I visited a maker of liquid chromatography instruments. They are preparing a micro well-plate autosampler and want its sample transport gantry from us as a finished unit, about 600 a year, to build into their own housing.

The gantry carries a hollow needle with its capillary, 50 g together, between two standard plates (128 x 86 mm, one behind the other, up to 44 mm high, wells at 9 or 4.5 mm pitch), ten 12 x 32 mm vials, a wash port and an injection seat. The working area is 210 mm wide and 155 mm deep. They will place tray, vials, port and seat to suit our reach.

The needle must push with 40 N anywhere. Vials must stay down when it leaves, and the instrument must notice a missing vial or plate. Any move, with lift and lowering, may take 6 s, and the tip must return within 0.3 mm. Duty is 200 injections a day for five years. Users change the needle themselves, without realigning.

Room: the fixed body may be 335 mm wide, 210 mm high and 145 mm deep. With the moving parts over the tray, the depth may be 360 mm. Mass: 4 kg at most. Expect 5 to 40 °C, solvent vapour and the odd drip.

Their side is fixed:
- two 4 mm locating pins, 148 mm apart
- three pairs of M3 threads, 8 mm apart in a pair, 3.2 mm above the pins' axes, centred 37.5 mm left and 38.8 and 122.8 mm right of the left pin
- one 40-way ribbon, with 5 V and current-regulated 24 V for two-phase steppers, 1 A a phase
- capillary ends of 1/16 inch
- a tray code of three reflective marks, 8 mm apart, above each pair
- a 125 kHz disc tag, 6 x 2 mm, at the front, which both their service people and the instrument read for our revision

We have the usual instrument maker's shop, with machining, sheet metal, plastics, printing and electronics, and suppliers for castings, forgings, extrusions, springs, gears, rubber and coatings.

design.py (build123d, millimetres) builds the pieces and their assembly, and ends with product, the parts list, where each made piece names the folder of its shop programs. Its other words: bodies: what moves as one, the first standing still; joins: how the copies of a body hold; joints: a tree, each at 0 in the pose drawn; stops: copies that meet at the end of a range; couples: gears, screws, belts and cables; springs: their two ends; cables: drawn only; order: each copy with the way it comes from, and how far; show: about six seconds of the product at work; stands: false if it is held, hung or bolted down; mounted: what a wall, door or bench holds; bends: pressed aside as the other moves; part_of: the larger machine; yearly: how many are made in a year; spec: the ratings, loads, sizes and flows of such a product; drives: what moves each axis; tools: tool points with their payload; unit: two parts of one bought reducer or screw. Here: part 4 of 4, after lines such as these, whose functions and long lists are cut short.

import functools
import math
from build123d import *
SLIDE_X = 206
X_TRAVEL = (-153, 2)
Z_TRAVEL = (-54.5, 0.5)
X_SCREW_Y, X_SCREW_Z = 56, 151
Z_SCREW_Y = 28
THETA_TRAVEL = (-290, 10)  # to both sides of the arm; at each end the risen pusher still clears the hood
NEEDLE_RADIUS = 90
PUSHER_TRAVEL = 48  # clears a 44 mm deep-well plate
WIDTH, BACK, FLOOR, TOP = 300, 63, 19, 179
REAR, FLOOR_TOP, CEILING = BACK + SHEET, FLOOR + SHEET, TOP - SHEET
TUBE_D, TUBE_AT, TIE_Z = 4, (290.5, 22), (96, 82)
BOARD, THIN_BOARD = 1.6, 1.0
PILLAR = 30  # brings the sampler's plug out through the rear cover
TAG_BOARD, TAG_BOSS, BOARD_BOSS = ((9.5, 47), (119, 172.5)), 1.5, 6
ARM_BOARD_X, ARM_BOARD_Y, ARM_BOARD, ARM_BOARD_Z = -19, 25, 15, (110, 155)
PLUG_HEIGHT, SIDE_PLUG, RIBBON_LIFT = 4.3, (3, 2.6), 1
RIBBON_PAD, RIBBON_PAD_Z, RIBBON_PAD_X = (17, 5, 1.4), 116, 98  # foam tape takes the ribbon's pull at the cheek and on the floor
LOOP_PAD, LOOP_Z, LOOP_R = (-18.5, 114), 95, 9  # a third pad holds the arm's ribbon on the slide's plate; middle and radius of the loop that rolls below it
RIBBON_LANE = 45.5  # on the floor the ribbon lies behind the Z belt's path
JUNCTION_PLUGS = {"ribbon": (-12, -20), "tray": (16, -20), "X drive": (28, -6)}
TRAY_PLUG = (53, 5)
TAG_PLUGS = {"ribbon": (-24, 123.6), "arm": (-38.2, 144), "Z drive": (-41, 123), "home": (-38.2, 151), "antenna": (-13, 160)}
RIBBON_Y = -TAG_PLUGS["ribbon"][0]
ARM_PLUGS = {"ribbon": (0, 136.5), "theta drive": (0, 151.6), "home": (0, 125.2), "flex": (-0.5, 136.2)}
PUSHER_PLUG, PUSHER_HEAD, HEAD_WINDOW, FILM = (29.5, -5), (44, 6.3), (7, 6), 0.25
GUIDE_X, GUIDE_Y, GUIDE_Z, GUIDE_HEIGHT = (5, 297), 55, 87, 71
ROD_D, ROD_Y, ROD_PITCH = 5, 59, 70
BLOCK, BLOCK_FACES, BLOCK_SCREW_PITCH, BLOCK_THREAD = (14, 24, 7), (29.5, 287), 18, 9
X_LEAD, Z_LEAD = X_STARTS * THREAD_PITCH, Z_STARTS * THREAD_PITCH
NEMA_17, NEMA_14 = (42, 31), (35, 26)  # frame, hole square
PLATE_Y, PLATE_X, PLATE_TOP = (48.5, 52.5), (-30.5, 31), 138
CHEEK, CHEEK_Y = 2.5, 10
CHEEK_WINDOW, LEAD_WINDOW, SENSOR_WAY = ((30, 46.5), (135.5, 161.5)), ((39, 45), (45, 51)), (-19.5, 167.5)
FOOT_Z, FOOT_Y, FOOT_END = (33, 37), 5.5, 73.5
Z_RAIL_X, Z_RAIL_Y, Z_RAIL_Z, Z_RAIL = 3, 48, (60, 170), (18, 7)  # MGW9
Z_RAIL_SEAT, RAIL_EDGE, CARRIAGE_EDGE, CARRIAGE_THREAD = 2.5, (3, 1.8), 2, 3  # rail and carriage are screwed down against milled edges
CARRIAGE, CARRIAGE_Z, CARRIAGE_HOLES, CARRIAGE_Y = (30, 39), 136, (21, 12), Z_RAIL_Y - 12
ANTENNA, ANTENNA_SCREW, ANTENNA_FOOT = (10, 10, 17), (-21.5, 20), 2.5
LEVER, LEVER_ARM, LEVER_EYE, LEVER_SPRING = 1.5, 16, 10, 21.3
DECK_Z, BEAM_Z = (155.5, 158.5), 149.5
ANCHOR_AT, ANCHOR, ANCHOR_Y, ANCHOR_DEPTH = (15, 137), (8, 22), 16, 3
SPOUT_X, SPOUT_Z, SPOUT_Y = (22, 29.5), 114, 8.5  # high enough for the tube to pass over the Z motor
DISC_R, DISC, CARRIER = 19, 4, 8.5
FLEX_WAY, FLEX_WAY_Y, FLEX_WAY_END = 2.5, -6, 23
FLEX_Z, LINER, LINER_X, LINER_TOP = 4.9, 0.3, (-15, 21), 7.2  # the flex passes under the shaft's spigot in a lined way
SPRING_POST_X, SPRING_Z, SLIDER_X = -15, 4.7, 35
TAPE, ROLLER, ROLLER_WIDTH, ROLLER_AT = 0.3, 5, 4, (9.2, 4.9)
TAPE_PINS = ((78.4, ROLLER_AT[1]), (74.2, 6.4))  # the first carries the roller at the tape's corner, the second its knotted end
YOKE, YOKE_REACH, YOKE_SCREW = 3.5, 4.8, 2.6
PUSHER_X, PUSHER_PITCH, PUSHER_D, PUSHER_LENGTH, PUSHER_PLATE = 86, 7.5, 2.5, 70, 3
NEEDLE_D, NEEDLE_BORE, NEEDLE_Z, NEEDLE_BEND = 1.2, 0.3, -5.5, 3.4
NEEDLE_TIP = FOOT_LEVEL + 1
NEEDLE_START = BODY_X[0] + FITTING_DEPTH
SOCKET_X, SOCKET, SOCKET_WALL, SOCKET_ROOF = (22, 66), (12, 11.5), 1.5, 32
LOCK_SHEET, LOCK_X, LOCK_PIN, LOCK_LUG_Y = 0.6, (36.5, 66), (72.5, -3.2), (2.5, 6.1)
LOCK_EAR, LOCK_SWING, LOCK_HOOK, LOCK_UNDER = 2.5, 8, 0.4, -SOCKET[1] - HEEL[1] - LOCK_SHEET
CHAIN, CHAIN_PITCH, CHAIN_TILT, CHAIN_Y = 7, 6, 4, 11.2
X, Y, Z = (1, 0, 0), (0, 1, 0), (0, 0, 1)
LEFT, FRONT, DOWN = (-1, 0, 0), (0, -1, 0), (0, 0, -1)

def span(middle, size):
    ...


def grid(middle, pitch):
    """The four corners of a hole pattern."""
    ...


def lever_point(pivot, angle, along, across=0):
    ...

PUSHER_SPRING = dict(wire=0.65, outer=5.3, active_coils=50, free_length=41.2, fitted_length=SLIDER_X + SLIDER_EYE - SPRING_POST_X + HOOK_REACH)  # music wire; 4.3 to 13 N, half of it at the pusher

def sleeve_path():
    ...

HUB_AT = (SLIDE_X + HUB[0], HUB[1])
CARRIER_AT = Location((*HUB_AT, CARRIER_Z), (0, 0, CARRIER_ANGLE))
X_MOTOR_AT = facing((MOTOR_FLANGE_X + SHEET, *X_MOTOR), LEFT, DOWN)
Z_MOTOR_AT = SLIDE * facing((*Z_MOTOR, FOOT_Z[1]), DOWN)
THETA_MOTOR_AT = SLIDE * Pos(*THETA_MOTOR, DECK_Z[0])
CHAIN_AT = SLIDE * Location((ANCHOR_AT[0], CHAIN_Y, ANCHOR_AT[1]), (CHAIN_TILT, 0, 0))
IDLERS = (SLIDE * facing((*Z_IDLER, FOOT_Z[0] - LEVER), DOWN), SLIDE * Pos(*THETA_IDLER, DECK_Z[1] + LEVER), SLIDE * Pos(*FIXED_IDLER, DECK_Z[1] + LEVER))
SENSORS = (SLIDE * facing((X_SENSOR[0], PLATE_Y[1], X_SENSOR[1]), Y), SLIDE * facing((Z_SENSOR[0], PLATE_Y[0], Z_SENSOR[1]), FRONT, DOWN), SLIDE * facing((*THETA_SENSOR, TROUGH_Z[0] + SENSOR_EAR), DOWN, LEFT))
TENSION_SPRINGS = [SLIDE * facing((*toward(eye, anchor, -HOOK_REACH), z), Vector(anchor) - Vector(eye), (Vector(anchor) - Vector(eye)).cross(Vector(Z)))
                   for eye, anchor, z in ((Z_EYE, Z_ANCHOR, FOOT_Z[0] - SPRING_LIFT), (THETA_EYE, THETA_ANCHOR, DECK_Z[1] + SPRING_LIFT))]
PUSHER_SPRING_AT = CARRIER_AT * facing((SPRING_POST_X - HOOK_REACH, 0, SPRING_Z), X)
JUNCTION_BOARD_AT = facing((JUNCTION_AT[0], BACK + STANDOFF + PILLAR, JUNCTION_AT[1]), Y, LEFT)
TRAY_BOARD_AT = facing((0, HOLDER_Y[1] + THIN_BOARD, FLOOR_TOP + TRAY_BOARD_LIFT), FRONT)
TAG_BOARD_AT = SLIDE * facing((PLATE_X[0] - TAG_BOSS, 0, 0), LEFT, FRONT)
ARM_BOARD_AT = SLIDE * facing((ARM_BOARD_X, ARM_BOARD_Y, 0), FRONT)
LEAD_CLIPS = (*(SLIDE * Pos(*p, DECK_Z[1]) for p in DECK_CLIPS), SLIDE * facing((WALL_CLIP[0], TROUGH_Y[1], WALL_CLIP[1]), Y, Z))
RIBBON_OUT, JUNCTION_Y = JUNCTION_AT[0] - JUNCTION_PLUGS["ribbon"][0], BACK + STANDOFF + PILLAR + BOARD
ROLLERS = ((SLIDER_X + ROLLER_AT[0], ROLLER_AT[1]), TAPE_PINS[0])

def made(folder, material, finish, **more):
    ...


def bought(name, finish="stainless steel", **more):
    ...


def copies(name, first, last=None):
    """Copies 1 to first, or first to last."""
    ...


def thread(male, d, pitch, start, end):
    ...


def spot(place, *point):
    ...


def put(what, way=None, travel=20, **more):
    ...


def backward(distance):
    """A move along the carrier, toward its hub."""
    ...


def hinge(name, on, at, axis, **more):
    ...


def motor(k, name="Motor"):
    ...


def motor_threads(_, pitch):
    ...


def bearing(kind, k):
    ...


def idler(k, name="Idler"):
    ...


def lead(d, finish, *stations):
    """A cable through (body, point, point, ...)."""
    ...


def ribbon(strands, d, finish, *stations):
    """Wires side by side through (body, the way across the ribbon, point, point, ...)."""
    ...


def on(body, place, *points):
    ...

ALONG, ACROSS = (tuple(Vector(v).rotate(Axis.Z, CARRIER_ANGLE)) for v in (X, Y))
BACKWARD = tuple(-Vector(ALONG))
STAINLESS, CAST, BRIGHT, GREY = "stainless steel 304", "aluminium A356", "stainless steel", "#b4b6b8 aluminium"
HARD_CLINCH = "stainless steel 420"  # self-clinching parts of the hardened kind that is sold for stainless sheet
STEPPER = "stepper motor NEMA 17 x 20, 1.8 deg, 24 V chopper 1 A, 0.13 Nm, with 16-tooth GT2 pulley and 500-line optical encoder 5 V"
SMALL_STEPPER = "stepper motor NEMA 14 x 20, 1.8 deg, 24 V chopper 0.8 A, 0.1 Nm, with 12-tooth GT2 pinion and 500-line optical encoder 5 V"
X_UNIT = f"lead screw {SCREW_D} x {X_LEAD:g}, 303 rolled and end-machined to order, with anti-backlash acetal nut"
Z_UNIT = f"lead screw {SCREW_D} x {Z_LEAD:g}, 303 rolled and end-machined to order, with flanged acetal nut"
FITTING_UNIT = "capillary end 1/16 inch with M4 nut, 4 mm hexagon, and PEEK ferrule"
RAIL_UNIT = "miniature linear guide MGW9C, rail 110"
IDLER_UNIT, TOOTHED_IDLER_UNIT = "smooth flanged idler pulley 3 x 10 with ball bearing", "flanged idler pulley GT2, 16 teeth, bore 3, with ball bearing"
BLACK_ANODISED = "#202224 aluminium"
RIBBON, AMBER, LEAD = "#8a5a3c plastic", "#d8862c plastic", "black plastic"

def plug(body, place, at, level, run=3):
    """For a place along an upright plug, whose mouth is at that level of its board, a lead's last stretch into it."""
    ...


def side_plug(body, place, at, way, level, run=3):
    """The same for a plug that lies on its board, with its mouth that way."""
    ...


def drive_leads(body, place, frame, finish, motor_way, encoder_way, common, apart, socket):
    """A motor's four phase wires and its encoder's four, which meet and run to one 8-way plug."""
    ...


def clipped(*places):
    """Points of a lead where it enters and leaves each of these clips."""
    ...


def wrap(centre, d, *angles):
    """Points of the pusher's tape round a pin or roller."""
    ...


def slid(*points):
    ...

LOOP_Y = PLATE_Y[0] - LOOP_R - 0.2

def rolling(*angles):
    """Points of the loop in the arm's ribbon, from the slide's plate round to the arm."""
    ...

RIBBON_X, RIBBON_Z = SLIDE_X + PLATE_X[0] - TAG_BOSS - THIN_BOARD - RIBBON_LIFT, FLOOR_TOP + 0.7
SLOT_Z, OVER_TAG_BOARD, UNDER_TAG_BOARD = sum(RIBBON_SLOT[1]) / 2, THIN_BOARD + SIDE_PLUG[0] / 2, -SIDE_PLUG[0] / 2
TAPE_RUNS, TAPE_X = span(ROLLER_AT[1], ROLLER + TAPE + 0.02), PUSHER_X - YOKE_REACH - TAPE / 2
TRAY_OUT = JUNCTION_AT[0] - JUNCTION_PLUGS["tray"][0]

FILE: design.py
# Supply, all from the sampler's main board through the junction board's 40-way plug:
#   24 V, three current-regulated choppers, 1 A a phase (theta 0.8 A), on 1 A plug pins and two 0.5 A ribbon ways each
#   5 V, 0.4 A: three encoders, three home sensors, nine tray sensors, the pusher's encoder, the tag reader
# X motor and encoder: 8-way lead to the junction board. Tray sensors: 12-way lead to the junction board.
# Z motor and encoder, X and Z home sensors, tag reader and its antenna: tag board, then the 32-way ribbon to the junction board.
# Theta motor and encoder, theta home sensor: arm board, then the 16-way ribbon to the tag board.
# Pusher encoder: 6-way flex round the hub to the arm board.
# There is no brake (the Z screw holds the arm), no fan and no stop button: the sampler's door switches cut the choppers.
cables = [
    *drive_leads("frame", X_MOTOR_AT, NEMA_17[0], LEAD, [(39, 90, 114), (45, 97, 106)], [(47.5, 91, 115)], [(53, 106, 100), (62, 111.5, 93)], (0, -0.3, -0.9),
                 plug("frame", JUNCTION_BOARD_AT, JUNCTION_PLUGS["X drive"], BOARD + PLUG_HEIGHT)),
    *drive_leads("slide", Z_MOTOR_AT, NEMA_17[0], LEAD, slid((76, 31, 55), (76, 40, 57)), slid((76, 31, 62), (75.5, 40, 60)),
                 slid((72, 45, 58.5), (56, 45.5, 58.2), (34, 45.5, 58.2), (27, 44.5, 55), (14, 42, 50), (-14, 42, 48), (-29, 42, 48), (-34, 42, 53), (-32.5, 42, 70), (-32.5, 41.5, 100), (-34.5, 41, 111)), (0.3, -0.7, 0.3),
                 side_plug("slide", TAG_BOARD_AT, TAG_PLUGS["Z drive"], (0, -1), OVER_TAG_BOARD)),
    *drive_leads("arm", THETA_MOTOR_AT, NEMA_14[0], AMBER, slid((79, 32, 143)), slid((79, 31, 133), (79, 33, 143)),
                 [*slid((77, 39, 155), (72, 44.2, 161)), *clipped(LEAD_CLIPS[0]), *slid((38, 44.3, 161.2), (26, 37, 160.5)), *clipped(*LEAD_CLIPS[1:3]),
                  *slid((-13.6, 35, 160.7), (-14.4, 37, 160), (-14.2, 38.3, 157.5), (-14.5, 38.5, 153.5), (-17, 36, ARM_PLUGS["theta drive"][1]))], (0.5, 0.6, 0.2),
                 plug("arm", ARM_BOARD_AT, ARM_PLUGS["theta drive"], -PLUG_HEIGHT)),
    lead(1, LEAD, on("slide", SENSORS[0], (-2.4, 0, 1.5)), ("slide", *slid((-17, 55.5, 167.2), (SENSOR_WAY[0], 53, SENSOR_WAY[1]), (SENSOR_WAY[0], 47.5, SENSOR_WAY[1]), (-25, 42.5, 166), (-27.2, 40, 161))),
         side_plug("slide", TAG_BOARD_AT, TAG_PLUGS["home"], (0, 1), UNDER_TAG_BOARD)(-1)),
    lead(1, LEAD, on("slide", SENSORS[1], (-2.4, 0, 1.5), (-3.6, 0, 3.5)), ("slide", *slid((-22, 39.5, 165.5), (-27.2, 37.2, 161))), side_plug("slide", TAG_BOARD_AT, TAG_PLUGS["home"], (0, 1), UNDER_TAG_BOARD)(1)),
    lead(1.2, LEAD, ("slide", *slid((ANTENNA_SCREW[0], 8.5, FOOT_Z[1] + ANTENNA[2]), (-25, 8.8, 58), (-29.2, 9.3, 64), (-29.2, 9.3, 100), (-30, 9, 145), (-33.5, 5.5, 155))),
         side_plug("slide", TAG_BOARD_AT, TAG_PLUGS["antenna"], (1, 0), OVER_TAG_BOARD)()),
    lead(1, RIBBON, on("arm", SENSORS[2], (-2.4, 0, 1), (-3.4, 0, -3)),
         ("arm", *slid((-3.2, -82, 165), (-4, -74, 169.7), (-3.5, -69, 169.7), (1.5, -12, 169.7), (3, 2, 169.7), (3, 6.2, 169.7)), *clipped(LEAD_CLIPS[3]),
          *slid((1.2, 7.6, 159.3), (-3, 6.8, 159.1), (-17, 6.8, 159.1), (-20.4, 6.9, 159.1), (-21.3, 7, 158), (-21.3, 7.2, 152), (-22, 9, 146), (-23, 13, 132))),
         plug("arm", ARM_BOARD_AT, ARM_PLUGS["home"], THIN_BOARD + PLUG_HEIGHT)()),
    # the tray's lead goes round the left end of the Z belt's path
    lead(1.6, LEAD, on("frame", TRAY_BOARD_AT, (*TRAY_PLUG, -PLUG_HEIGHT), (*TRAY_PLUG, -PLUG_HEIGHT - 1.5)),
         ("frame", (49, 16.5, 23), (41, 18, 21.1), (21, 18, 21.1), (14, 25, 21.1), (14, 50, 21.1), (21, 57, 21.1), (28, 57, 21.1), (70, 57, 21.1), (76, 57, 21.2), (TRAY_OUT, 58.5, 24.5), (TRAY_OUT + 1, BACK, SLOT_Z), (TRAY_OUT + 1, 69, 31), (TRAY_OUT, 71, 44),
          (TRAY_OUT, 73, 57), (TRAY_OUT, 84, 62), (TRAY_OUT, 104, 64), (TRAY_OUT, 111.5, 69)),
         plug("frame", JUNCTION_BOARD_AT, JUNCTION_PLUGS["tray"], BOARD + PLUG_HEIGHT, 2)()),
    # the 32-way ribbon hangs from the slide, rolls on the floor behind the Z belt, and leaves through the back
    *ribbon(14, 1.2, RIBBON, ("slide", Y, (RIBBON_X, RIBBON_Y, TAG_BOARD[1][0] + 1), (RIBBON_X, RIBBON_Y, RIBBON_PAD_Z - 3), (165, RIBBON_Y + 3, 102), (153, RIBBON_Y + 7, 95.5)),
            ("frame", Y, (124.5, 37, 89), (95, 42, 84), (77, 44.5, 73.5), (67.5, RIBBON_LANE, 62.5), (63, RIBBON_LANE, 47), (68, RIBBON_LANE, 30), (82, RIBBON_LANE, RIBBON_Z + 1.5),
             *((x, RIBBON_LANE, FLOOR_TOP + RIBBON_PAD[2] + 0.6) for x in span(RIBBON_PAD_X, RIBBON_PAD[1]))), ("frame", (-1, 1, 0), (RIBBON_OUT - 2, RIBBON_LANE + 2, RIBBON_Z)),
            ("frame", LEFT, (RIBBON_OUT, 56, 22.5), (RIBBON_OUT, BACK - 2, SLOT_Z - 0.8), (RIBBON_OUT, REAR + 2, SLOT_Z + 0.7), (RIBBON_OUT, 71, 38), (RIBBON_OUT, 72, 55), (RIBBON_OUT, 79, 61),
             (RIBBON_OUT, 97, 61), (RIBBON_OUT, JUNCTION_Y + RIBBON_LIFT, 66), (RIBBON_OUT, JUNCTION_Y + RIBBON_LIFT, 71))),
    # the 16-way ribbon is folded from the slide's cheek on to its plate and taped there; below, it rolls flat between plate and arm, 83 free for the 55 mm stroke
    lead(0.3, RIBBON, on("slide", TAG_BOARD_AT, (TAG_PLUGS["arm"][0], 140, -RIBBON_LIFT), *((TAG_PLUGS["arm"][0], z, -TAG_BOSS - CHEEK - 0.6) for z in (135.5, 130))),
         ("slide", *slid((-27.4, 41, 126), (-27, 45.5, 125), (-25, 47.5, 125), (-21.5, 47.5, 124), *((ARM_BOARD_X, PLATE_Y[0] - RIBBON_PAD[2] - 0.15, z) for z in (120, *span(LOOP_PAD[1], RIBBON_PAD[1])[::-1])),
                         *rolling(0, -30, -60, -90, -120, -150))),
         ("arm", *slid(*rolling(-180), (ARM_BOARD_X, LOOP_Y - LOOP_R, 115), (ARM_BOARD_X, LOOP_Y - LOOP_R, 122))), on("arm", ARM_BOARD_AT, (0, 129, -2.5), (0, 133, -RIBBON_LIFT))),
    # as the carrier swings, the flex unwinds from its drum and winds on again the other way
    *ribbon(5, 1, AMBER, ("carrier", ACROSS, *on(0, CARRIER_AT, (26, PUSHER_PLUG[1], 10.7), (23, -5.5, 10))[1:]), ("carrier", Z, *on(0, CARRIER_AT, *((x, FLEX_WAY_Y, FLEX_Z) for x in (17, 10, 0, -13)), (-19.5, -4, 7.2))[1:]),
            ("arm", Z, (175.5, -126.5, 143), (167, -121, 143), (162, -108, 143), (162, -95, 143), (167, -81, 143), (179, -64, 143), (187, -56, 143), (193, -38, 143.5), (198, -5, 145),
             (200, 13, 144.8), (197.5, 19.5, 140), (193, 22.6, 136.8), (190, 23, ARM_PLUGS["flex"][1]))),
    # aramid lacing tape 2.2 x 0.3, 220 N, knotted at both ends: from the yoke's screw down round the corner's roller, round the slider's roller and back to its anchor pin
    lead(TAPE, "#d8c878 fabric", on("pusher", CARRIER_AT, (PUSHER_X - YOKE_SCREW - 2, 0, CARRIER + YOKE + TAPE / 2), (TAPE_X, 0, CARRIER + YOKE - 0.3), (TAPE_X, 0, CARRIER)),
         on("carrier", CARRIER_AT, *wrap(ROLLERS[1], ROLLER, 0)), on("corner roller", CARRIER_AT, *wrap(ROLLERS[1], ROLLER, -45)),
         on("carrier", CARRIER_AT, *wrap(ROLLERS[1], ROLLER, -90), (TAPE_PINS[1][0] - 2, 0, TAPE_RUNS[0])),
         on("tape slider", CARRIER_AT, (ROLLERS[0][0] + 2, 0, TAPE_RUNS[0]), *wrap(ROLLERS[0], ROLLER, 270, 225)), on("tape roller", CARRIER_AT, *wrap(ROLLERS[0], ROLLER, 180)),
         on("tape slider", CARRIER_AT, *wrap(ROLLERS[0], ROLLER, 135, 90), (ROLLERS[0][0] + 2, 0, TAPE_RUNS[1])),
         on("carrier", CARRIER_AT, (TAPE_PINS[1][0] - 2, 0, TAPE_RUNS[1]), *wrap(TAPE_PINS[1], 2, *range(90, -451, -45)))),
    # the loop capillary: in its protective tube to the arm's spout, up to the chain, and through the sleeve to the needle; it runs outside the arm's casting
    # one heat-set turn beside the right wall gives the tube its length for the whole X stroke
    lead(TUBE_D, "#e4e8f2 plastic", ("arm", *slid((SPOUT_X[0], SPOUT_Y, SPOUT_Z), (SPOUT_X[1] + 1, SPOUT_Y, SPOUT_Z), (48, 10, 106))),
         ("frame", (270.5, 20, 95.5), (283, 32, 83), (285, 44, 64), *((285.5 + 0.7 * k, *lever_point((32, 42), -45 * k, 15)) for k in range(13)), (291.5, 19.5, 66), *((*TUBE_AT, z) for z in TIE_Z[::-1]),
          (290.5, 21, 125), (290.5, 16, 149), (293.5, 4, 162.3), (284, -20, 175.5), (266, -50, 184), (243, -90, 186))),
    lead(0.9, "#e6c8c0 plastic", ("arm", *slid((SPOUT_X[0], SPOUT_Y, SPOUT_Z), (SPOUT_X[0] - 1.5, SPOUT_Y, SPOUT_Z), (18, 12, 116), (19.5, 18, 120), (23, 19, 125), (24, 15, 132), (20.5, 11, 136.8), (ANCHOR_AT[0], CHAIN_Y, ANCHOR_AT[1]))),
         on("arm", CHAIN_AT, *(sleeve_path() @ (k / 40) for k in range(41))), ("arm", (183, -173, 135), (189, -169, 133.4), (194, -160, 131.7), (197.5, -146, 130.5)),
         on("carrier", CARRIER_AT, (-2, -13, -3.6), (12, -5.5, -4), (SOCKET_X[0] + 6, 0, NEEDLE_Z), (NEEDLE_START - 15, 0, NEEDLE_Z))),
]

SWEPT = ("Carrier-1", "Needle holder-1", "Needle body-1")

product = {
    "name": "Autosampler sample transport",
    "yearly": 600,
    "part_of": "micro well-plate sampler",
    "stands": False,
    "mounted": ["Shell-1"],
    "pieces": {
        "Shell": made("shell", STAINLESS, BRIGHT),
        "Left wall": made("left_wall", STAINLESS, BRIGHT),
        "Right wall": made("right_wall", STAINLESS, BRIGHT),
        "Front rail": made("front_rail", STAINLESS, BRIGHT),
        "End member": made("end_member", CAST, GREY),
        "Rear cover": made("rear_cover", "aluminium 5052-H32", "black paint"),
        "Sensor holder": made("sensor_holder", "PBT-GF30", "black plastic", set=True),
        "Tag holder": made("tag_holder", "PA6", "black plastic"),
        "Guide rail": made("guide_rail", "aluminium 6063-T6", "aluminium"),
        "Screw block": made("screw_block", "aluminium 6061-T6", "aluminium"),
        "Slide": made("slide", CAST, GREY),
        "Shoe": made("shoe", "acetal (POM)", "black plastic"),
        "Bearing housing": made("bearing_housing", "aluminium 6061-T6", BLACK_ANODISED),
        "Screw spacer": made("screw_spacer", "stainless steel 303", BRIGHT),
        "Hub spacer": made("hub_spacer", "stainless steel 303", BRIGHT),
        "Tension lever": made("tension_lever", STAINLESS, BRIGHT),
        "Tension spring": made("tension_spring", "spring steel", "zinc steel"),
        "Arm": made("arm", CAST, GREY),
        "Hood": made("hood", "aluminium 5052-H32", "aluminium"),
        "Theta shaft": made("theta_shaft", "stainless steel 303", BRIGHT),
        "Chain anchor": made("chain_anchor", "PP", "black plastic"),
        "Carrier": made("carrier", CAST, GREY),
        "Carrier lid": made("carrier_lid", "PP", "#6f7275 plastic"),
        "Needle holder": made("needle_holder", "PP", "#e8323c plastic"),
        "Needle body": made("needle_body", "stainless steel 316", BRIGHT),
        "Needle": made("needle", "stainless steel 316", BRIGHT),
        "Needle sheath": made("needle_sheath", "stainless steel 316", BRIGHT),
        "Needle lock": made("needle_lock", STAINLESS, BRIGHT),
        "Wire clip": made("wire_clip", "stainless spring steel 301", BRIGHT, flexible=True),
        "Pusher bush": made("pusher_bush", "acetal (POM)", "black plastic", set=True),
        "Pusher foot": made("pusher_foot", "stainless steel 303", BRIGHT),
        "Pusher yoke": made("pusher_yoke", "stainless steel 303", BRIGHT),
        "Tape roller": made("tape_roller", "acetal (POM)", "white plastic"),
        "Tape slider": made("tape_slider", "PA6", "white plastic"),
        "Board film": made("board_film", "PET", "white plastic"),
        "Pusher spring": made("pusher_spring", "spring steel", "zinc steel"),
        "Junction board": made("junction_board", "FR4", "green plastic"),
        "Tray board": made("tray_board", "FR4", "#3c2420 plastic"),
        "Tag board": made("tag_board", "FR4", RIBBON),
        "Arm board": made("arm_board", "FR4", RIBBON),
        "Pusher board": made("pusher_board", "FR4", "green plastic"),
        "Motor": bought(STEPPER, "dark grey paint", material="steel", grams=105, threads=motor_threads(*NEMA_17)),
        "Motor rotor": bought(STEPPER, material="steel", grams=35),
        "Motor encoder": bought(STEPPER, "#26282c plastic", material="PC", grams=14),
        "Theta motor": bought(SMALL_STEPPER, "dark grey paint", material="steel", grams=75, threads=motor_threads(*NEMA_14)),
        "Theta motor rotor": bought(SMALL_STEPPER, material="steel", grams=30),
        "Theta motor encoder": bought(SMALL_STEPPER, "#26282c plastic", material="PC", grams=14),
        "X screw": bought(X_UNIT, material="stainless steel 303"),
        "X nut": bought(X_UNIT, "black plastic", material="acetal (POM)"),
        "X nut collar": bought(X_UNIT, "black plastic", material="acetal (POM)"),
        "X nut spring": bought(X_UNIT, material="stainless spring steel 301"),
        "Z screw": bought(Z_UNIT, material="stainless steel 303"),
        "Z nut": bought(Z_UNIT, "black plastic", material="acetal (POM)"),
        "Z rail": bought(RAIL_UNIT, material="steel", grams=95),
        "Z carriage": bought(RAIL_UNIT, material="steel", grams=40, threads=[thread(False, 3, 0.5, [x, CARRIAGE_Y - Z_RAIL_Y, z], [x, CARRIAGE_Y - Z_RAIL_Y + CARRIAGE_THREAD, z]) for x, z in grid((0, 0), CARRIAGE_HOLES)]),
        "Guide rod": bought("hardened and ground stainless shaft 5 h6 x 292", material="hardened shaft steel"),
        "Pusher rod": bought("hardened and ground stainless shaft 2.5 h6 x 70", material="hardened shaft steel"),
        "Screw bearing inner": bought("flanged ball bearing F685ZZ", material="bearing steel 100Cr6"),
        "Screw bearing outer": bought("flanged ball bearing F685ZZ", material="bearing steel 100Cr6"),
        "Hub bearing inner": bought("flanged ball bearing F6801ZZ", material="bearing steel 100Cr6"),
        "Hub bearing outer": bought("flanged ball bearing F6801ZZ", material="bearing steel 100Cr6"),
        "Idler sleeve": bought(IDLER_UNIT, material="steel"),
        "Idler": bought(IDLER_UNIT, "aluminium", material="aluminium 6061-T6"),
        "Corner idler sleeve": bought(TOOTHED_IDLER_UNIT, material="steel"),
        "Corner idler": bought(TOOTHED_IDLER_UNIT, "aluminium", material="aluminium 6061-T6"),
        "Screw pulley": bought("timing pulley GT2, 16 teeth, one flange, D-bore 5", BLACK_ANODISED, material="aluminium 6061-T6"),
        "Motor pulley": bought(STEPPER, BLACK_ANODISED, material="aluminium 6061-T6"),
        "Theta pinion": bought(SMALL_STEPPER, material="steel", grams=2),
        "Theta wheel": bought("timing pulley GT2, 54 teeth, D-bore 10, recessed 27", "aluminium", material="aluminium 6061-T6"),
        "X belt": bought("timing belt GT2 x 6, 100 long, polyurethane", AMBER, material="TPU"),
        "Z belt": bought("timing belt GT2 x 6, 138 long, polyurethane", AMBER, material="TPU"),
        "Theta belt": bought("timing belt GT2 x 6, 430 long, polyurethane", AMBER, material="TPU"),
        "Home sensor": bought("reflective optical sensor 5 V 20 mA with leads", "black plastic", material="PC", grams=1),
        "Antenna": bought("potted ferrite reader antenna 125 kHz, 400 uH, with lead", "black plastic", material="PA6", grams=4),
        "Revision tag": bought("RFID disc tag 125 kHz, 6 x 2", "black plastic", material="PC"),
        "Code strip": bought("self-adhesive reflective code strip 75 lines an inch, 4 x 28", "chrome", material="PET"),
        "Guide chain": bought("one-piece cable guide chain 7 x 7 with snap-in end", "#2a2b2d plastic", material="PA6", grams=6, flexible=True),
        "Capillary sleeve": bought("strip-wound stainless hose 4 mm", material=STAINLESS, grams=6, flexible=True),
        "Black tie": bought("push-mount cable tie 2.5, black", "black plastic", material="PA6"),
        "White tie": bought("push-mount cable tie 2.5, natural", "white plastic", material="PA6"),
        "Grommet": bought("oval grommet 50 x 6 for 1.2 sheet", "black rubber", material="rubber"),
        "Lead sleeve": bought("silicone cable sleeve 1.2 x 3, 5 long", "black rubber", material="silicone"),
        "Lead clip": bought("self-adhesive nylon wire clip 8 x 8 for a bundle of 2.5", "black plastic", material="PA6"),
        "Ribbon pad": bought("double-sided acrylic foam tape 17 x 5 x 1.4", "grey plastic", material="foam"),
        "Flex liner": bought("self-adhesive polyester insulating film 0.3 x 12 x 36", "white plastic", material="PET"),
        "Capillary fitting": bought(FITTING_UNIT, material="stainless steel 316", threads=[thread(True, 4, 0.7, [0, 0, -2], [0, 0, 3])]),
        "Ferrule": bought(FITTING_UNIT, "#b8a888 plastic", material="PEEK"),
        "Capillary end": bought(FITTING_UNIT, material="stainless steel 316"),
        "Pillar": bought("hexagon spacer M3 x 30, male and female", "aluminium", material="aluminium 6061-T6",
                         threads=[thread(True, 3, 0.5, [0, 0, 0], [0, 0, -6]), thread(False, 3, 0.5, [0, 0, PILLAR], [0, 0, PILLAR - 8])]),
        "Guide screw": bought("low-head socket screw DIN 7984 M6x12 A2", material=STAINLESS, threads=[thread(True, 6, 1, [0, 0, 0], [0, 0, -12])]),
        "Wheel washer": bought("large washer ISO 7093 M4 A2", material=STAINLESS),
        "Guide nut": bought("ISO4032 M6"),
        "Cover nut": bought("ISO4032 M3"),
        "Cover stud": bought("STUD M3x6", material=HARD_CLINCH),
        "Clinch nut": bought("CLINCH M3", material=HARD_CLINCH),
        "Standoff": bought("STANDOFF M3x8", material=HARD_CLINCH),
        "Floor screw": bought("ISO7380 M3x6", "blackened steel"),
        "Member screw": bought("ISO7380 M3x6"),
        "Holder screw": bought("ISO7380 M3x5"),
        "Holder nut": bought("ISO4032 M3"),
        "Junction screw": bought("ISO7380 M3x6"),
        "Block screw": bought("ISO7380 M3x8"),
        "Nut screw": bought("ISO7380 M3x10"),
        "X motor screw": bought("ISO7380 M3x5"),
        "Z motor screw": bought("ISO7380 M3x8"),
        "Theta motor screw": bought("ISO7380 M3x6"),
        "Lever screw": bought("ISO7380 M3x5"),
        "Idler screw": bought("ISO7380 M3x12"),
        "Idler nut": bought("CLINCH M3", material=HARD_CLINCH),
        "Hood screw": bought("ISO7380 M3x8"),
        "Wheel screw": bought("ISO7380 M4x8"),
        "Tag board screw": bought("ISO7380 M2.5x5", "blackened steel"),
        "Arm board screw": bought("ISO7380 M2.5x5"),
        "Shoe screw": bought("ISO7380 M3x12"),
        "Jack screw": bought("ISO4026 M5x10"),
        "Jack nut": bought("ISO4035 M5"),
        "Housing screw": bought("ISO7380 M3x8"),
        "Antenna screw": bought("ISO7380 M3x6"),
        "Carrier screw": bought("ISO10642 M3x12"),
        "Z rail screw": bought("ISO4762 M3x6"),
        "Carriage screw": bought("ISO4762 M3x16", "blackened steel"),
        "Sensor screw": bought("ISO7045 M2x5"),
        "Lid screw": bought("ISO7045 M2x8"),
        "Chain screw": bought("ISO10642 M2x10", "blackened steel"),
        "Tape screw": bought("ISO7045 M2x3"),
        "Tape pin": bought("ISO2338 2x14"),
        "Needle dowel": bought("ISO2338 2x4"),
        "Block dowel": bought("ISO2338 2x4"),
        "Guide dowel": bought("ISO2338 3x8"),
        "Roller pin": bought("needle roller DIN 5402 2 x 6.3", material="bearing steel 100Cr6"),
        "Stop pin": bought("spring pin ISO 8752 3x12", material="stainless spring steel 301"),
        "Spring post": bought("spring pin ISO 8752 2x8", material="stainless spring steel 301"),
        "Carrier dowel": bought("spring pin ISO 8752 2x12", material="stainless spring steel 301"),
        "Lock pin": bought("spring pin ISO 8752 2x16", material="stainless spring steel 301"),
    },
    "bodies": {
        "frame": ["Shell-1"],
        "slide": ["Slide-1", *copies("Shoe", 4), *copies("Shoe screw", 8), "X nut-1", "X nut collar-1", "X nut spring-1", *copies("Nut screw", 2), "Tag board-1", *copies("Tag board screw", 3),
                  "Z rail-1", *copies("Z rail screw", 4), "Stop pin-1", "Bearing housing-1", *copies("Screw bearing outer", 3, 4), "Motor-2", "Motor encoder-2", *copies("Z motor screw", 4), "Z belt-1",
                  "Tension lever-1", "Lever screw-1", *copies("Spring post", 2), "Tension spring-1", "Idler sleeve-1", "Idler screw-1", "Idler nut-1", *copies("Home sensor", 2), *copies("Sensor screw", 2),
                  "Lead sleeve-1", *copies("Ribbon pad", 2, 3), *copies("Jack screw", 2), *copies("Jack nut", 2), *copies("Housing screw", 2), "Antenna-1", "Antenna screw-1"],
        "arm": ["Arm-1", "Z carriage-1", *copies("Carriage screw", 4), "Z nut-1", "Arm board-1", *copies("Arm board screw", 2), "Hood-1", *copies("Hood screw", 2), "Theta motor-1", "Theta motor encoder-1",
                *copies("Theta motor screw", 4), "Theta belt-1", "Tension lever-2", "Lever screw-2", *copies("Spring post", 3, 4), "Tension spring-2", "Idler sleeve-2", "Corner idler sleeve-1", "Idler nut-2",
                *copies("Idler screw", 2, 3), *copies("Hub bearing outer", 2), "Home sensor-3", "Sensor screw-3", *copies("Lead clip", 4), "Chain anchor-1", "Guide chain-1", "Chain screw-1", "Capillary sleeve-1"],
        "carrier": ["Carrier-1", "Theta shaft-1", *copies("Hub bearing inner", 2), "Hub spacer-1", "Theta wheel-1", "Wheel washer-1", "Wheel screw-1", "Carrier dowel-1", *copies("Carrier screw", 3), "Pusher board-1",
                    "Carrier lid-1", *copies("Lid screw", 2), "Needle holder-1", "Needle body-1", "Capillary fitting-1", "Needle-1", "Needle sheath-1", "Needle lock-1", "Wire clip-1", "Lock pin-1",
                    *copies("Tape pin", 2), *copies("Pusher bush", 2), "Spring post-5", "Pusher spring-1", "Flex liner-1", "Board film-1", "Needle dowel-1", "Ferrule-1", "Capillary end-1"],
        "pusher": [*copies("Pusher rod", 2), "Pusher foot-1", "Pusher yoke-1", "Tape screw-1"],
        "tape slider": ["Tape slider-1", "Roller pin-1", "Code strip-1"],
        "tape roller": ["Tape roller-1"],
        "corner roller": ["Tape roller-2"],
        "X screw": ["X screw-1", *copies("Screw bearing inner", 2), "Screw pulley-1"],
        "X rotor": ["Motor rotor-1", "Motor pulley-1"],
        "Z screw": ["Z screw-1", *copies("Screw bearing inner", 3, 4), "Screw spacer-1", "Screw pulley-2"],
        "Z rotor": ["Motor rotor-2", "Motor pulley-2"],
        "theta rotor": ["Theta motor rotor-1", "Theta pinion-1"],
        "Z idler": ["Idler-1"],
        "theta idler": ["Idler-2"],
        "corner idler": ["Corner idler-1"],
    },
    "joins": [
        ["Left wall-1", "Shell-1", "weld"], ["Right wall-1", "Shell-1", "weld"],  # spot welds through the tabs
        *([c, "Shell-1", "press"] for c in copies("Cover stud", 3) + copies("Standoff", 4)),
        *([c, "Front rail-1", "press"] for c in copies("Clinch nut", 2)),
        *([c, "Tray board-1", "stake"] for c in copies("Sensor holder", 3)),
        *([c, "Right wall-1", "snap"] for c in ("Black tie-1", "White tie-1")),
        ["Tag holder-1", "Front rail-1", "snap"], ["Revision tag-1", "Tag holder-1", "glue"], ["Grommet-1", "Shell-1", "snap"],
        ["Ribbon pad-1", "Shell-1", "glue"], *([c, "Slide-1", "glue"] for c in copies("Ribbon pad", 2, 3)), ["Flex liner-1", "Carrier-1", "glue"], ["Code strip-1", "Tape slider-1", "glue"],
        *([c, "Arm-1", "glue"] for c in copies("Lead clip", 4)),
        *([c, "Guide rail-1", "crimp"] for c in copies("Guide rod", 2)),  # the seats' lips are rolled onto the rods
        *([f"Block dowel-{k}", f"Screw block-{k}", "press"] for k in (1, 2)),
        *([c, "Guide rail-1", "press"] for c in copies("Guide dowel", 2)),
        *([f"Screw bearing inner-{k}", seat, "press"] for k, seat in enumerate(("X screw-1", "X screw-1", "Z screw-1", "Z screw-1"), 1)),
        *([f"Screw bearing outer-{k}", seat, "glue"] for k, seat in enumerate(("Screw block-1", "Screw block-2", "Bearing housing-1", "Bearing housing-1"), 1)),
        ["Screw pulley-1", "X screw-1", "press"], ["Screw pulley-2", "Z screw-1", "press"],
        *([c, "Arm-1", "press"] for c in (*copies("Hub bearing outer", 2), "Spring post-4")),
        ["Carrier dowel-1", "Theta shaft-1", "press"],
        *([c, "Slide-1", "press"] for c in ("Stop pin-1", "Spring post-2", "Lead sleeve-1")),
        ["Spring post-1", "Tension lever-1", "press"], ["Spring post-3", "Tension lever-2", "press"],
        *([f"Idler nut-{k}", f"Tension lever-{k}", "press"] for k in (1, 2)),
        *([c, "Carrier-1", "press"] for c in ("Lock pin-1", *copies("Tape pin", 2), "Spring post-5", "Needle dowel-1")),
        *([c, "Carrier-1", "stake"] for c in copies("Pusher bush", 2)),
        ["Roller pin-1", "Tape slider-1", "press"],
        ["Needle-1", "Needle body-1", "weld"],  # laser weld all round the needle's inlet in the port's floor: the sample meets no crevice
        ["Needle-1", "Needle sheath-1", "weld"], ["Needle sheath-1", "Needle body-1", "weld"],  # laser welds
        ["Wire clip-1", "Carrier-1", "snap"],
        *([rod, plate, "press"] for rod in copies("Pusher rod", 2) for plate in ("Pusher foot-1", "Pusher yoke-1")),
    ],
    "joints": [
        {"name": "X", "type": "slide", "on": "frame", "moves": "slide", "at": [SLIDE_X, ROD_Y, GUIDE_Z], "axis": X, "range": X_TRAVEL},
        {"name": "Z", "type": "slide", "on": "slide", "moves": "arm", "at": [SLIDE_X + Z_RAIL_X, CARRIAGE_Y, CARRIAGE_Z], "axis": Z, "range": Z_TRAVEL},
        {"name": "theta", "type": "hinge", "on": "arm", "moves": "carrier", "at": [*HUB_AT, BEAM_Z], "axis": Z, "range": THETA_TRAVEL},
        {"name": "pusher", "type": "slide", "on": "carrier", "moves": "pusher", "at": spot(CARRIER_AT, PUSHER_X, 0, 0), "axis": Z, "range": [0, PUSHER_TRAVEL]},
        {"name": "tape slider", "type": "slide", "on": "carrier", "moves": "tape slider", "at": spot(CARRIER_AT, SLIDER_X, 0, SPRING_Z), "axis": ALONG, "range": [0, PUSHER_TRAVEL / 2]},
        *(hinge(name, body, spot(CARRIER_AT, x, 0, z), ACROSS) for name, body, (x, z) in zip(("tape roller", "corner roller"), ("tape slider", "carrier"), ROLLERS)),
        hinge("X screw", "frame", [BLOCK_FACES[0], X_SCREW_Y, X_SCREW_Z], X),
        hinge("X rotor", "frame", spot(X_MOTOR_AT), X),
        hinge("Z screw", "slide", [SLIDE_X, Z_SCREW_Y, FOOT_Z[1]], Z),
        hinge("Z rotor", "slide", spot(Z_MOTOR_AT), Z),
        hinge("theta rotor", "arm", spot(THETA_MOTOR_AT), Z),
        *(hinge(name, body, spot(place), Z) for name, body, place in zip(("Z idler", "theta idler", "corner idler"), ("slide", "arm", "arm"), IDLERS)),
    ],

    "stops": [
        {"joint": "X", "at": X_TRAVEL[0], "between": ["Slide-1", "Screw block-1"]},
        {"joint": "X", "at": X_TRAVEL[1], "between": ["Slide-1", "Screw block-2"]},
        {"joint": "Z", "at": Z_TRAVEL[0], "between": ["Arm-1", "Bearing housing-1"]},
        {"joint": "Z", "at": Z_TRAVEL[1], "between": ["Z carriage-1", "Stop pin-1"]},
        *({"joint": "theta", "at": end, "between": ["Carrier dowel-1", "Arm-1"]} for end in THETA_TRAVEL),
        {"joint": "pusher", "at": 0, "between": ["Pusher yoke-1", "Carrier-1"]},
        {"joint": "pusher", "at": PUSHER_TRAVEL, "between": ["Pusher foot-1", "Pusher bush-1"]},
    ],
    "couples": [
        {"follows": "X screw", "drive": "X", "ratio": -360 / X_LEAD, "between": ["X screw-1", "X nut-1"], "unit": True},
        {"follows": "X rotor", "drive": "X screw", "between": ["Motor pulley-1", "Screw pulley-1"], "belt": "X belt-1"},
        {"follows": "Z screw", "drive": "Z", "ratio": -360 / Z_LEAD, "between": ["Z screw-1", "Z nut-1"], "unit": True},
        {"follows": "Z rotor", "drive": "Z screw", "between": ["Motor pulley-2", "Screw pulley-2"], "belt": "Z belt-1"},
        {"follows": "Z idler", "drive": "Z screw", "between": ["Idler-1", "Screw pulley-2"], "belt": "Z belt-1", "crossed": True},
        {"follows": "theta rotor", "drive": "theta", "between": ["Theta pinion-1", "Theta wheel-1"], "belt": "Theta belt-1"},
        {"follows": "theta idler", "drive": "theta", "between": ["Idler-2", "Theta wheel-1"], "belt": "Theta belt-1", "crossed": True},
        {"follows": "corner idler", "drive": "theta", "between": ["Corner idler-1", "Theta wheel-1"], "belt": "Theta belt-1"},
        {"follows": "tape slider", "drive": "pusher", "ratio": 0.5, "cable": True},
        {"follows": "tape roller", "drive": "pusher", "ratio": -180 / math.pi / (ROLLER + TAPE), "cable": True},
        {"follows": "corner roller", "drive": "pusher", "ratio": -360 / math.pi / (ROLLER + TAPE), "cable": True},
    ],
    "bends": [[limp, c] for limp in ("Guide chain-1", "Capillary sleeve-1") for c in SWEPT],
    "springs": [
        {"copy": "Pusher spring-1", "from": ["carrier", spot(PUSHER_SPRING_AT)], "to": ["tape slider", spot(PUSHER_SPRING_AT, 0, 0, PUSHER_SPRING["fitted_length"])]},
        *({"copy": f"Tension spring-{k}", "from": [body, spot(place)], "to": [body, spot(place, 0, 0, LEVER_SPRING)]} for k, body, place in zip((1, 2), ("slide", "arm"), TENSION_SPRINGS)),
    ],
    # 0.09 Nm running and 0.13 Nm holding at the X and Z motors, 0.07 and 0.1 at theta's; the screws pass on 55% (X) and 35% (Z), the belts 95%
    "drives": [
        {"joint": "X", "by": ["Motor-1", "Motor rotor-1"], "rated": 32, "peak": 47, "speed": 120},
        {"joint": "Z", "by": ["Motor-2", "Motor rotor-2"], "rated": 60, "peak": 90, "speed": 50},
        {"joint": "theta", "by": ["Theta motor-1", "Theta motor rotor-1"], "rated": 0.3, "peak": 0.42, "speed": 150},
    ],
    "tools": [{"on": "Needle-1", "at": spot(CARRIER_AT, NEEDLE_RADIUS, 0, NEEDLE_TIP), "payload_kg": 0.05}],
    "cables": cables,
    "order": [
        {"group": "arm", "steps": [
            put("Arm-1"),
            put("Spring post-4", Z), put(bearing("Hub", 1), DOWN), put("Hub spacer-1", Z), put(bearing("Hub", 2), Z),
            put([*motor(1, "Theta motor"), "Theta pinion-1"], DOWN, 60), put(copies("Theta motor screw", 4), Z),
            put("Arm board-1", LEFT), put(copies("Arm board screw", 2), FRONT),
            put("Home sensor-3", Z), put("Sensor screw-3", Z), put(copies("Lead clip", 3), Z), put("Lead clip-4", Y),
            put(idler(1, "Corner idler"), Z), put("Idler screw-3", Z),
            {"group": "theta tensioner", "steps": [put("Tension lever-2"), put("Idler nut-2", DOWN), put("Spring post-3", Z), put(idler(2), Z), put("Idler screw-2", Z)]},
            put("@theta tensioner", Z), put("Lever screw-2", Z),
        ]},
        {"group": "slide", "steps": [
            put("Slide-1"),
            put("Stop pin-1", FRONT), put("Spring post-2", DOWN), put("Lead sleeve-1", Y), put("Ribbon pad-2", LEFT), put("Ribbon pad-3", FRONT),
            put(copies("Shoe", 4), Y), put(copies("Shoe screw", 4), Y), put("Antenna-1", FRONT), put("Antenna screw-1", Z),
            put("Bearing housing-1", Z), put(copies("Housing screw", 2), Z),
            put("Home sensor-1", Y), put("Home sensor-2", FRONT), put("Sensor screw-1", Y), put("Sensor screw-2", FRONT),
            put(["Z rail-1", "Z carriage-1"], FRONT, 12), put([*copies("Z rail screw", 2), "Z rail screw-4"], FRONT, 12), put("Z rail screw-3", FRONT, 12, aside={"Z carriage-1": [0, 0, -35]}),
            put([*motor(2), "Motor pulley-2"], Z, 40), put(copies("Z motor screw", 4), DOWN),
            {"group": "Z screw", "steps": [put(["Z screw-1", "Z nut-1"]), put(bearing("Screw", 3), DOWN, 35), put("Screw spacer-1", DOWN, 30)]},
            put("@Z screw", Z, 150), put(bearing("Screw", 4), DOWN), put("Screw pulley-2", DOWN),
            {"group": "Z tensioner", "steps": [put("Tension lever-1"), put("Idler nut-1", Z), put("Spring post-1", DOWN), put(idler(1), DOWN), put("Idler screw-1", DOWN)]},
            put("@Z tensioner", DOWN), put("Lever screw-1", DOWN), put("Z belt-1", in_place="threaded"), put("Tension spring-1", DOWN),
            put("Tag board-1", LEFT), put(copies("Tag board screw", 3), LEFT),
            put("@arm", FRONT, 50), put(copies("Carriage screw", 4), FRONT, 30), put("Chain anchor-1", FRONT),
            {"group": "spindle", "steps": [put("Theta shaft-1"), put("Carrier dowel-1", DOWN)]},
            put("@spindle", DOWN, 40), put("Theta wheel-1", Z), put("Wheel washer-1", Z), put("Wheel screw-1", Z),
            put("Theta belt-1", in_place="threaded"), put("Tension spring-2", Z), put("Hood-1", Z, 40), put(copies("Hood screw", 2), Z),
            put(["X screw-1", "X nut-1", "X nut collar-1", "X nut spring-1"], Y), put(copies("Nut screw", 2), X),
            {"group": "left block", "steps": [put("Screw block-1"), put("Block dowel-1", Y), put(bearing("Screw", 1), X)]},
            {"group": "right block", "steps": [put("Screw block-2"), put("Block dowel-2", Y), put(bearing("Screw", 2), LEFT)]},
            put("@left block", LEFT, 30), put("@right block", X), put("Screw pulley-1", LEFT),
            {"group": "guide", "steps": [put("Guide rail-1"), put(copies("Guide rod", 2), LEFT, 300), put(copies("Guide dowel", 2), Y), put(copies("Guide screw", 6), FRONT)]},
            put("@guide", path=[[-300, 0, 0]]),
            # with the rods in, the lower shoes are jacked up to them, locked and screwed tight
            put(copies("Jack screw", 2), DOWN), put(copies("Jack nut", 2), DOWN), put(copies("Shoe screw", 5, 8), Y),
        ]},
        {"group": "carrier", "steps": [
            put("Carrier-1"),
            put(copies("Pusher bush", 2), DOWN, 30), put("Spring post-5", Z), put("Needle dowel-1", DOWN), put("Tape roller-2", Z), put(["Lock pin-1", *copies("Tape pin", 2)], ACROSS, 25),
            {"group": "foot", "steps": [put("Pusher foot-1"), put(copies("Pusher rod", 2), Z)]},
            put("@foot", DOWN, 75), put("Pusher yoke-1", Z),
            {"group": "slider", "steps": [put("Tape slider-1"), put("Tape roller-1", Z), put("Roller pin-1", -Vector(ACROSS)), put("Code strip-1", Z)]},
            put("@slider", Z), put("Pusher spring-1", Z), put("Tape screw-1", Z), put("Flex liner-1", Z), put("Board film-1", Z), put("Pusher board-1", Z), put("Carrier lid-1", Z), put(copies("Lid screw", 2), Z),
        ]},
        put("Shell-1"),
        put("Left wall-1", LEFT, 40), put("Right wall-1", X, 40),
        put(copies("Cover stud", 3), FRONT), put(copies("Standoff", 4), FRONT), put("Grommet-1", Y), put("Ribbon pad-1", Z),
        put("@slide", FRONT, 90), put(copies("Guide nut", 6), Y), put(copies("Block screw", 4), Y),
        put([*motor(1), "Motor pulley-1"], X, 40), put(copies("X motor screw", 4), LEFT), put("X belt-1", in_place="threaded"),
        put(copies("Pillar", 4), Y), put("Junction board-1", Y), put(copies("Junction screw", 4), Y), put("Rear cover-1", Y, 70), put(copies("Cover nut", 3), Y),
        {"group": "tray sensors", "steps": [put("Tray board-1"), put(copies("Sensor holder", 3), FRONT), put(copies("Holder nut", 3), Z)]},
        put("@tray sensors", path=[[0, 0, 0.2], [0, -25, 0]]), put(copies("Holder screw", 3), DOWN),
        put(["Black tie-1", "White tie-1"], path=[[-3.5, 0, 0], [0, -30, 0]]),
        put("End member-1", FRONT), put(copies("Member screw", 2), X),
        {"group": "front rail", "steps": [put("Front rail-1"), put(copies("Clinch nut", 2), Z), put("Tag holder-1", FRONT), put("Revision tag-1", Y)]},
        put("@front rail", FRONT), put(copies("Floor screw", 2), DOWN),
        put("Guide chain-1", path=[[0, -2, 0], [0, 0, -30]]), put("Chain screw-1", FRONT, 200), put("Capillary sleeve-1", in_place="threaded"),
        put("@carrier", DOWN), put(copies("Carrier screw", 3), DOWN),
        # the needle goes in last, as when it is changed: between the pusher's rods, forward under the anvil, up into its vee
        {"group": "needle", "steps": [put("Needle body-1"), put("Needle sheath-1", ALONG), put("Needle-1", ALONG, 35), put(["Capillary fitting-1", "Ferrule-1", "Capillary end-1"], BACKWARD), put("Needle holder-1", DOWN)]},
        put("@needle", path=[[0, 0, -3], backward(7.5), [0, 0, -15]]),
        put("Needle lock-1", turn={"at": spot(CARRIER_AT, LOCK_PIN[0], 0, LOCK_PIN[1]), "axis": ACROSS, "angle": -LOCK_SWING}, path=[[0, 0, LOCK_HOOK], backward(-6), [0, 0, -20]]),
        put("Wire clip-1", in_place="opened"),
    ],
    "show": [
        {"move": {"X": -150, "theta": -120}, "seconds": 1.3},
        {"move": {"Z": -50, "pusher": 30}, "seconds": 1},
        {"move": {"Z": 0, "pusher": 0}, "seconds": 1},
        {"move": {"X": -70, "theta": -25}, "seconds": 0.8},
        {"move": {"Z": -50, "pusher": 30}, "seconds": 1},
        {"move": {"Z": 0, "pusher": 0}, "seconds": 1},
        {"move": {"X": 0, "theta": 0}, "seconds": 0.8},
    ],
    "spec": {
        "grams": 3200,
        "size": [WIDTH, None, None],
        "volts": 24,
        "loads": [{"on": "Carrier-1", "newtons": 40, "way": Z, "at": spot(CARRIER_AT, PUSHER_X, 0, 0)},
                  {"on": "Needle-1", "newtons": 40, "way": Z, "at": spot(CARRIER_AT, NEEDLE_RADIUS, 0, NEEDLE_TIP)}],
    },
}
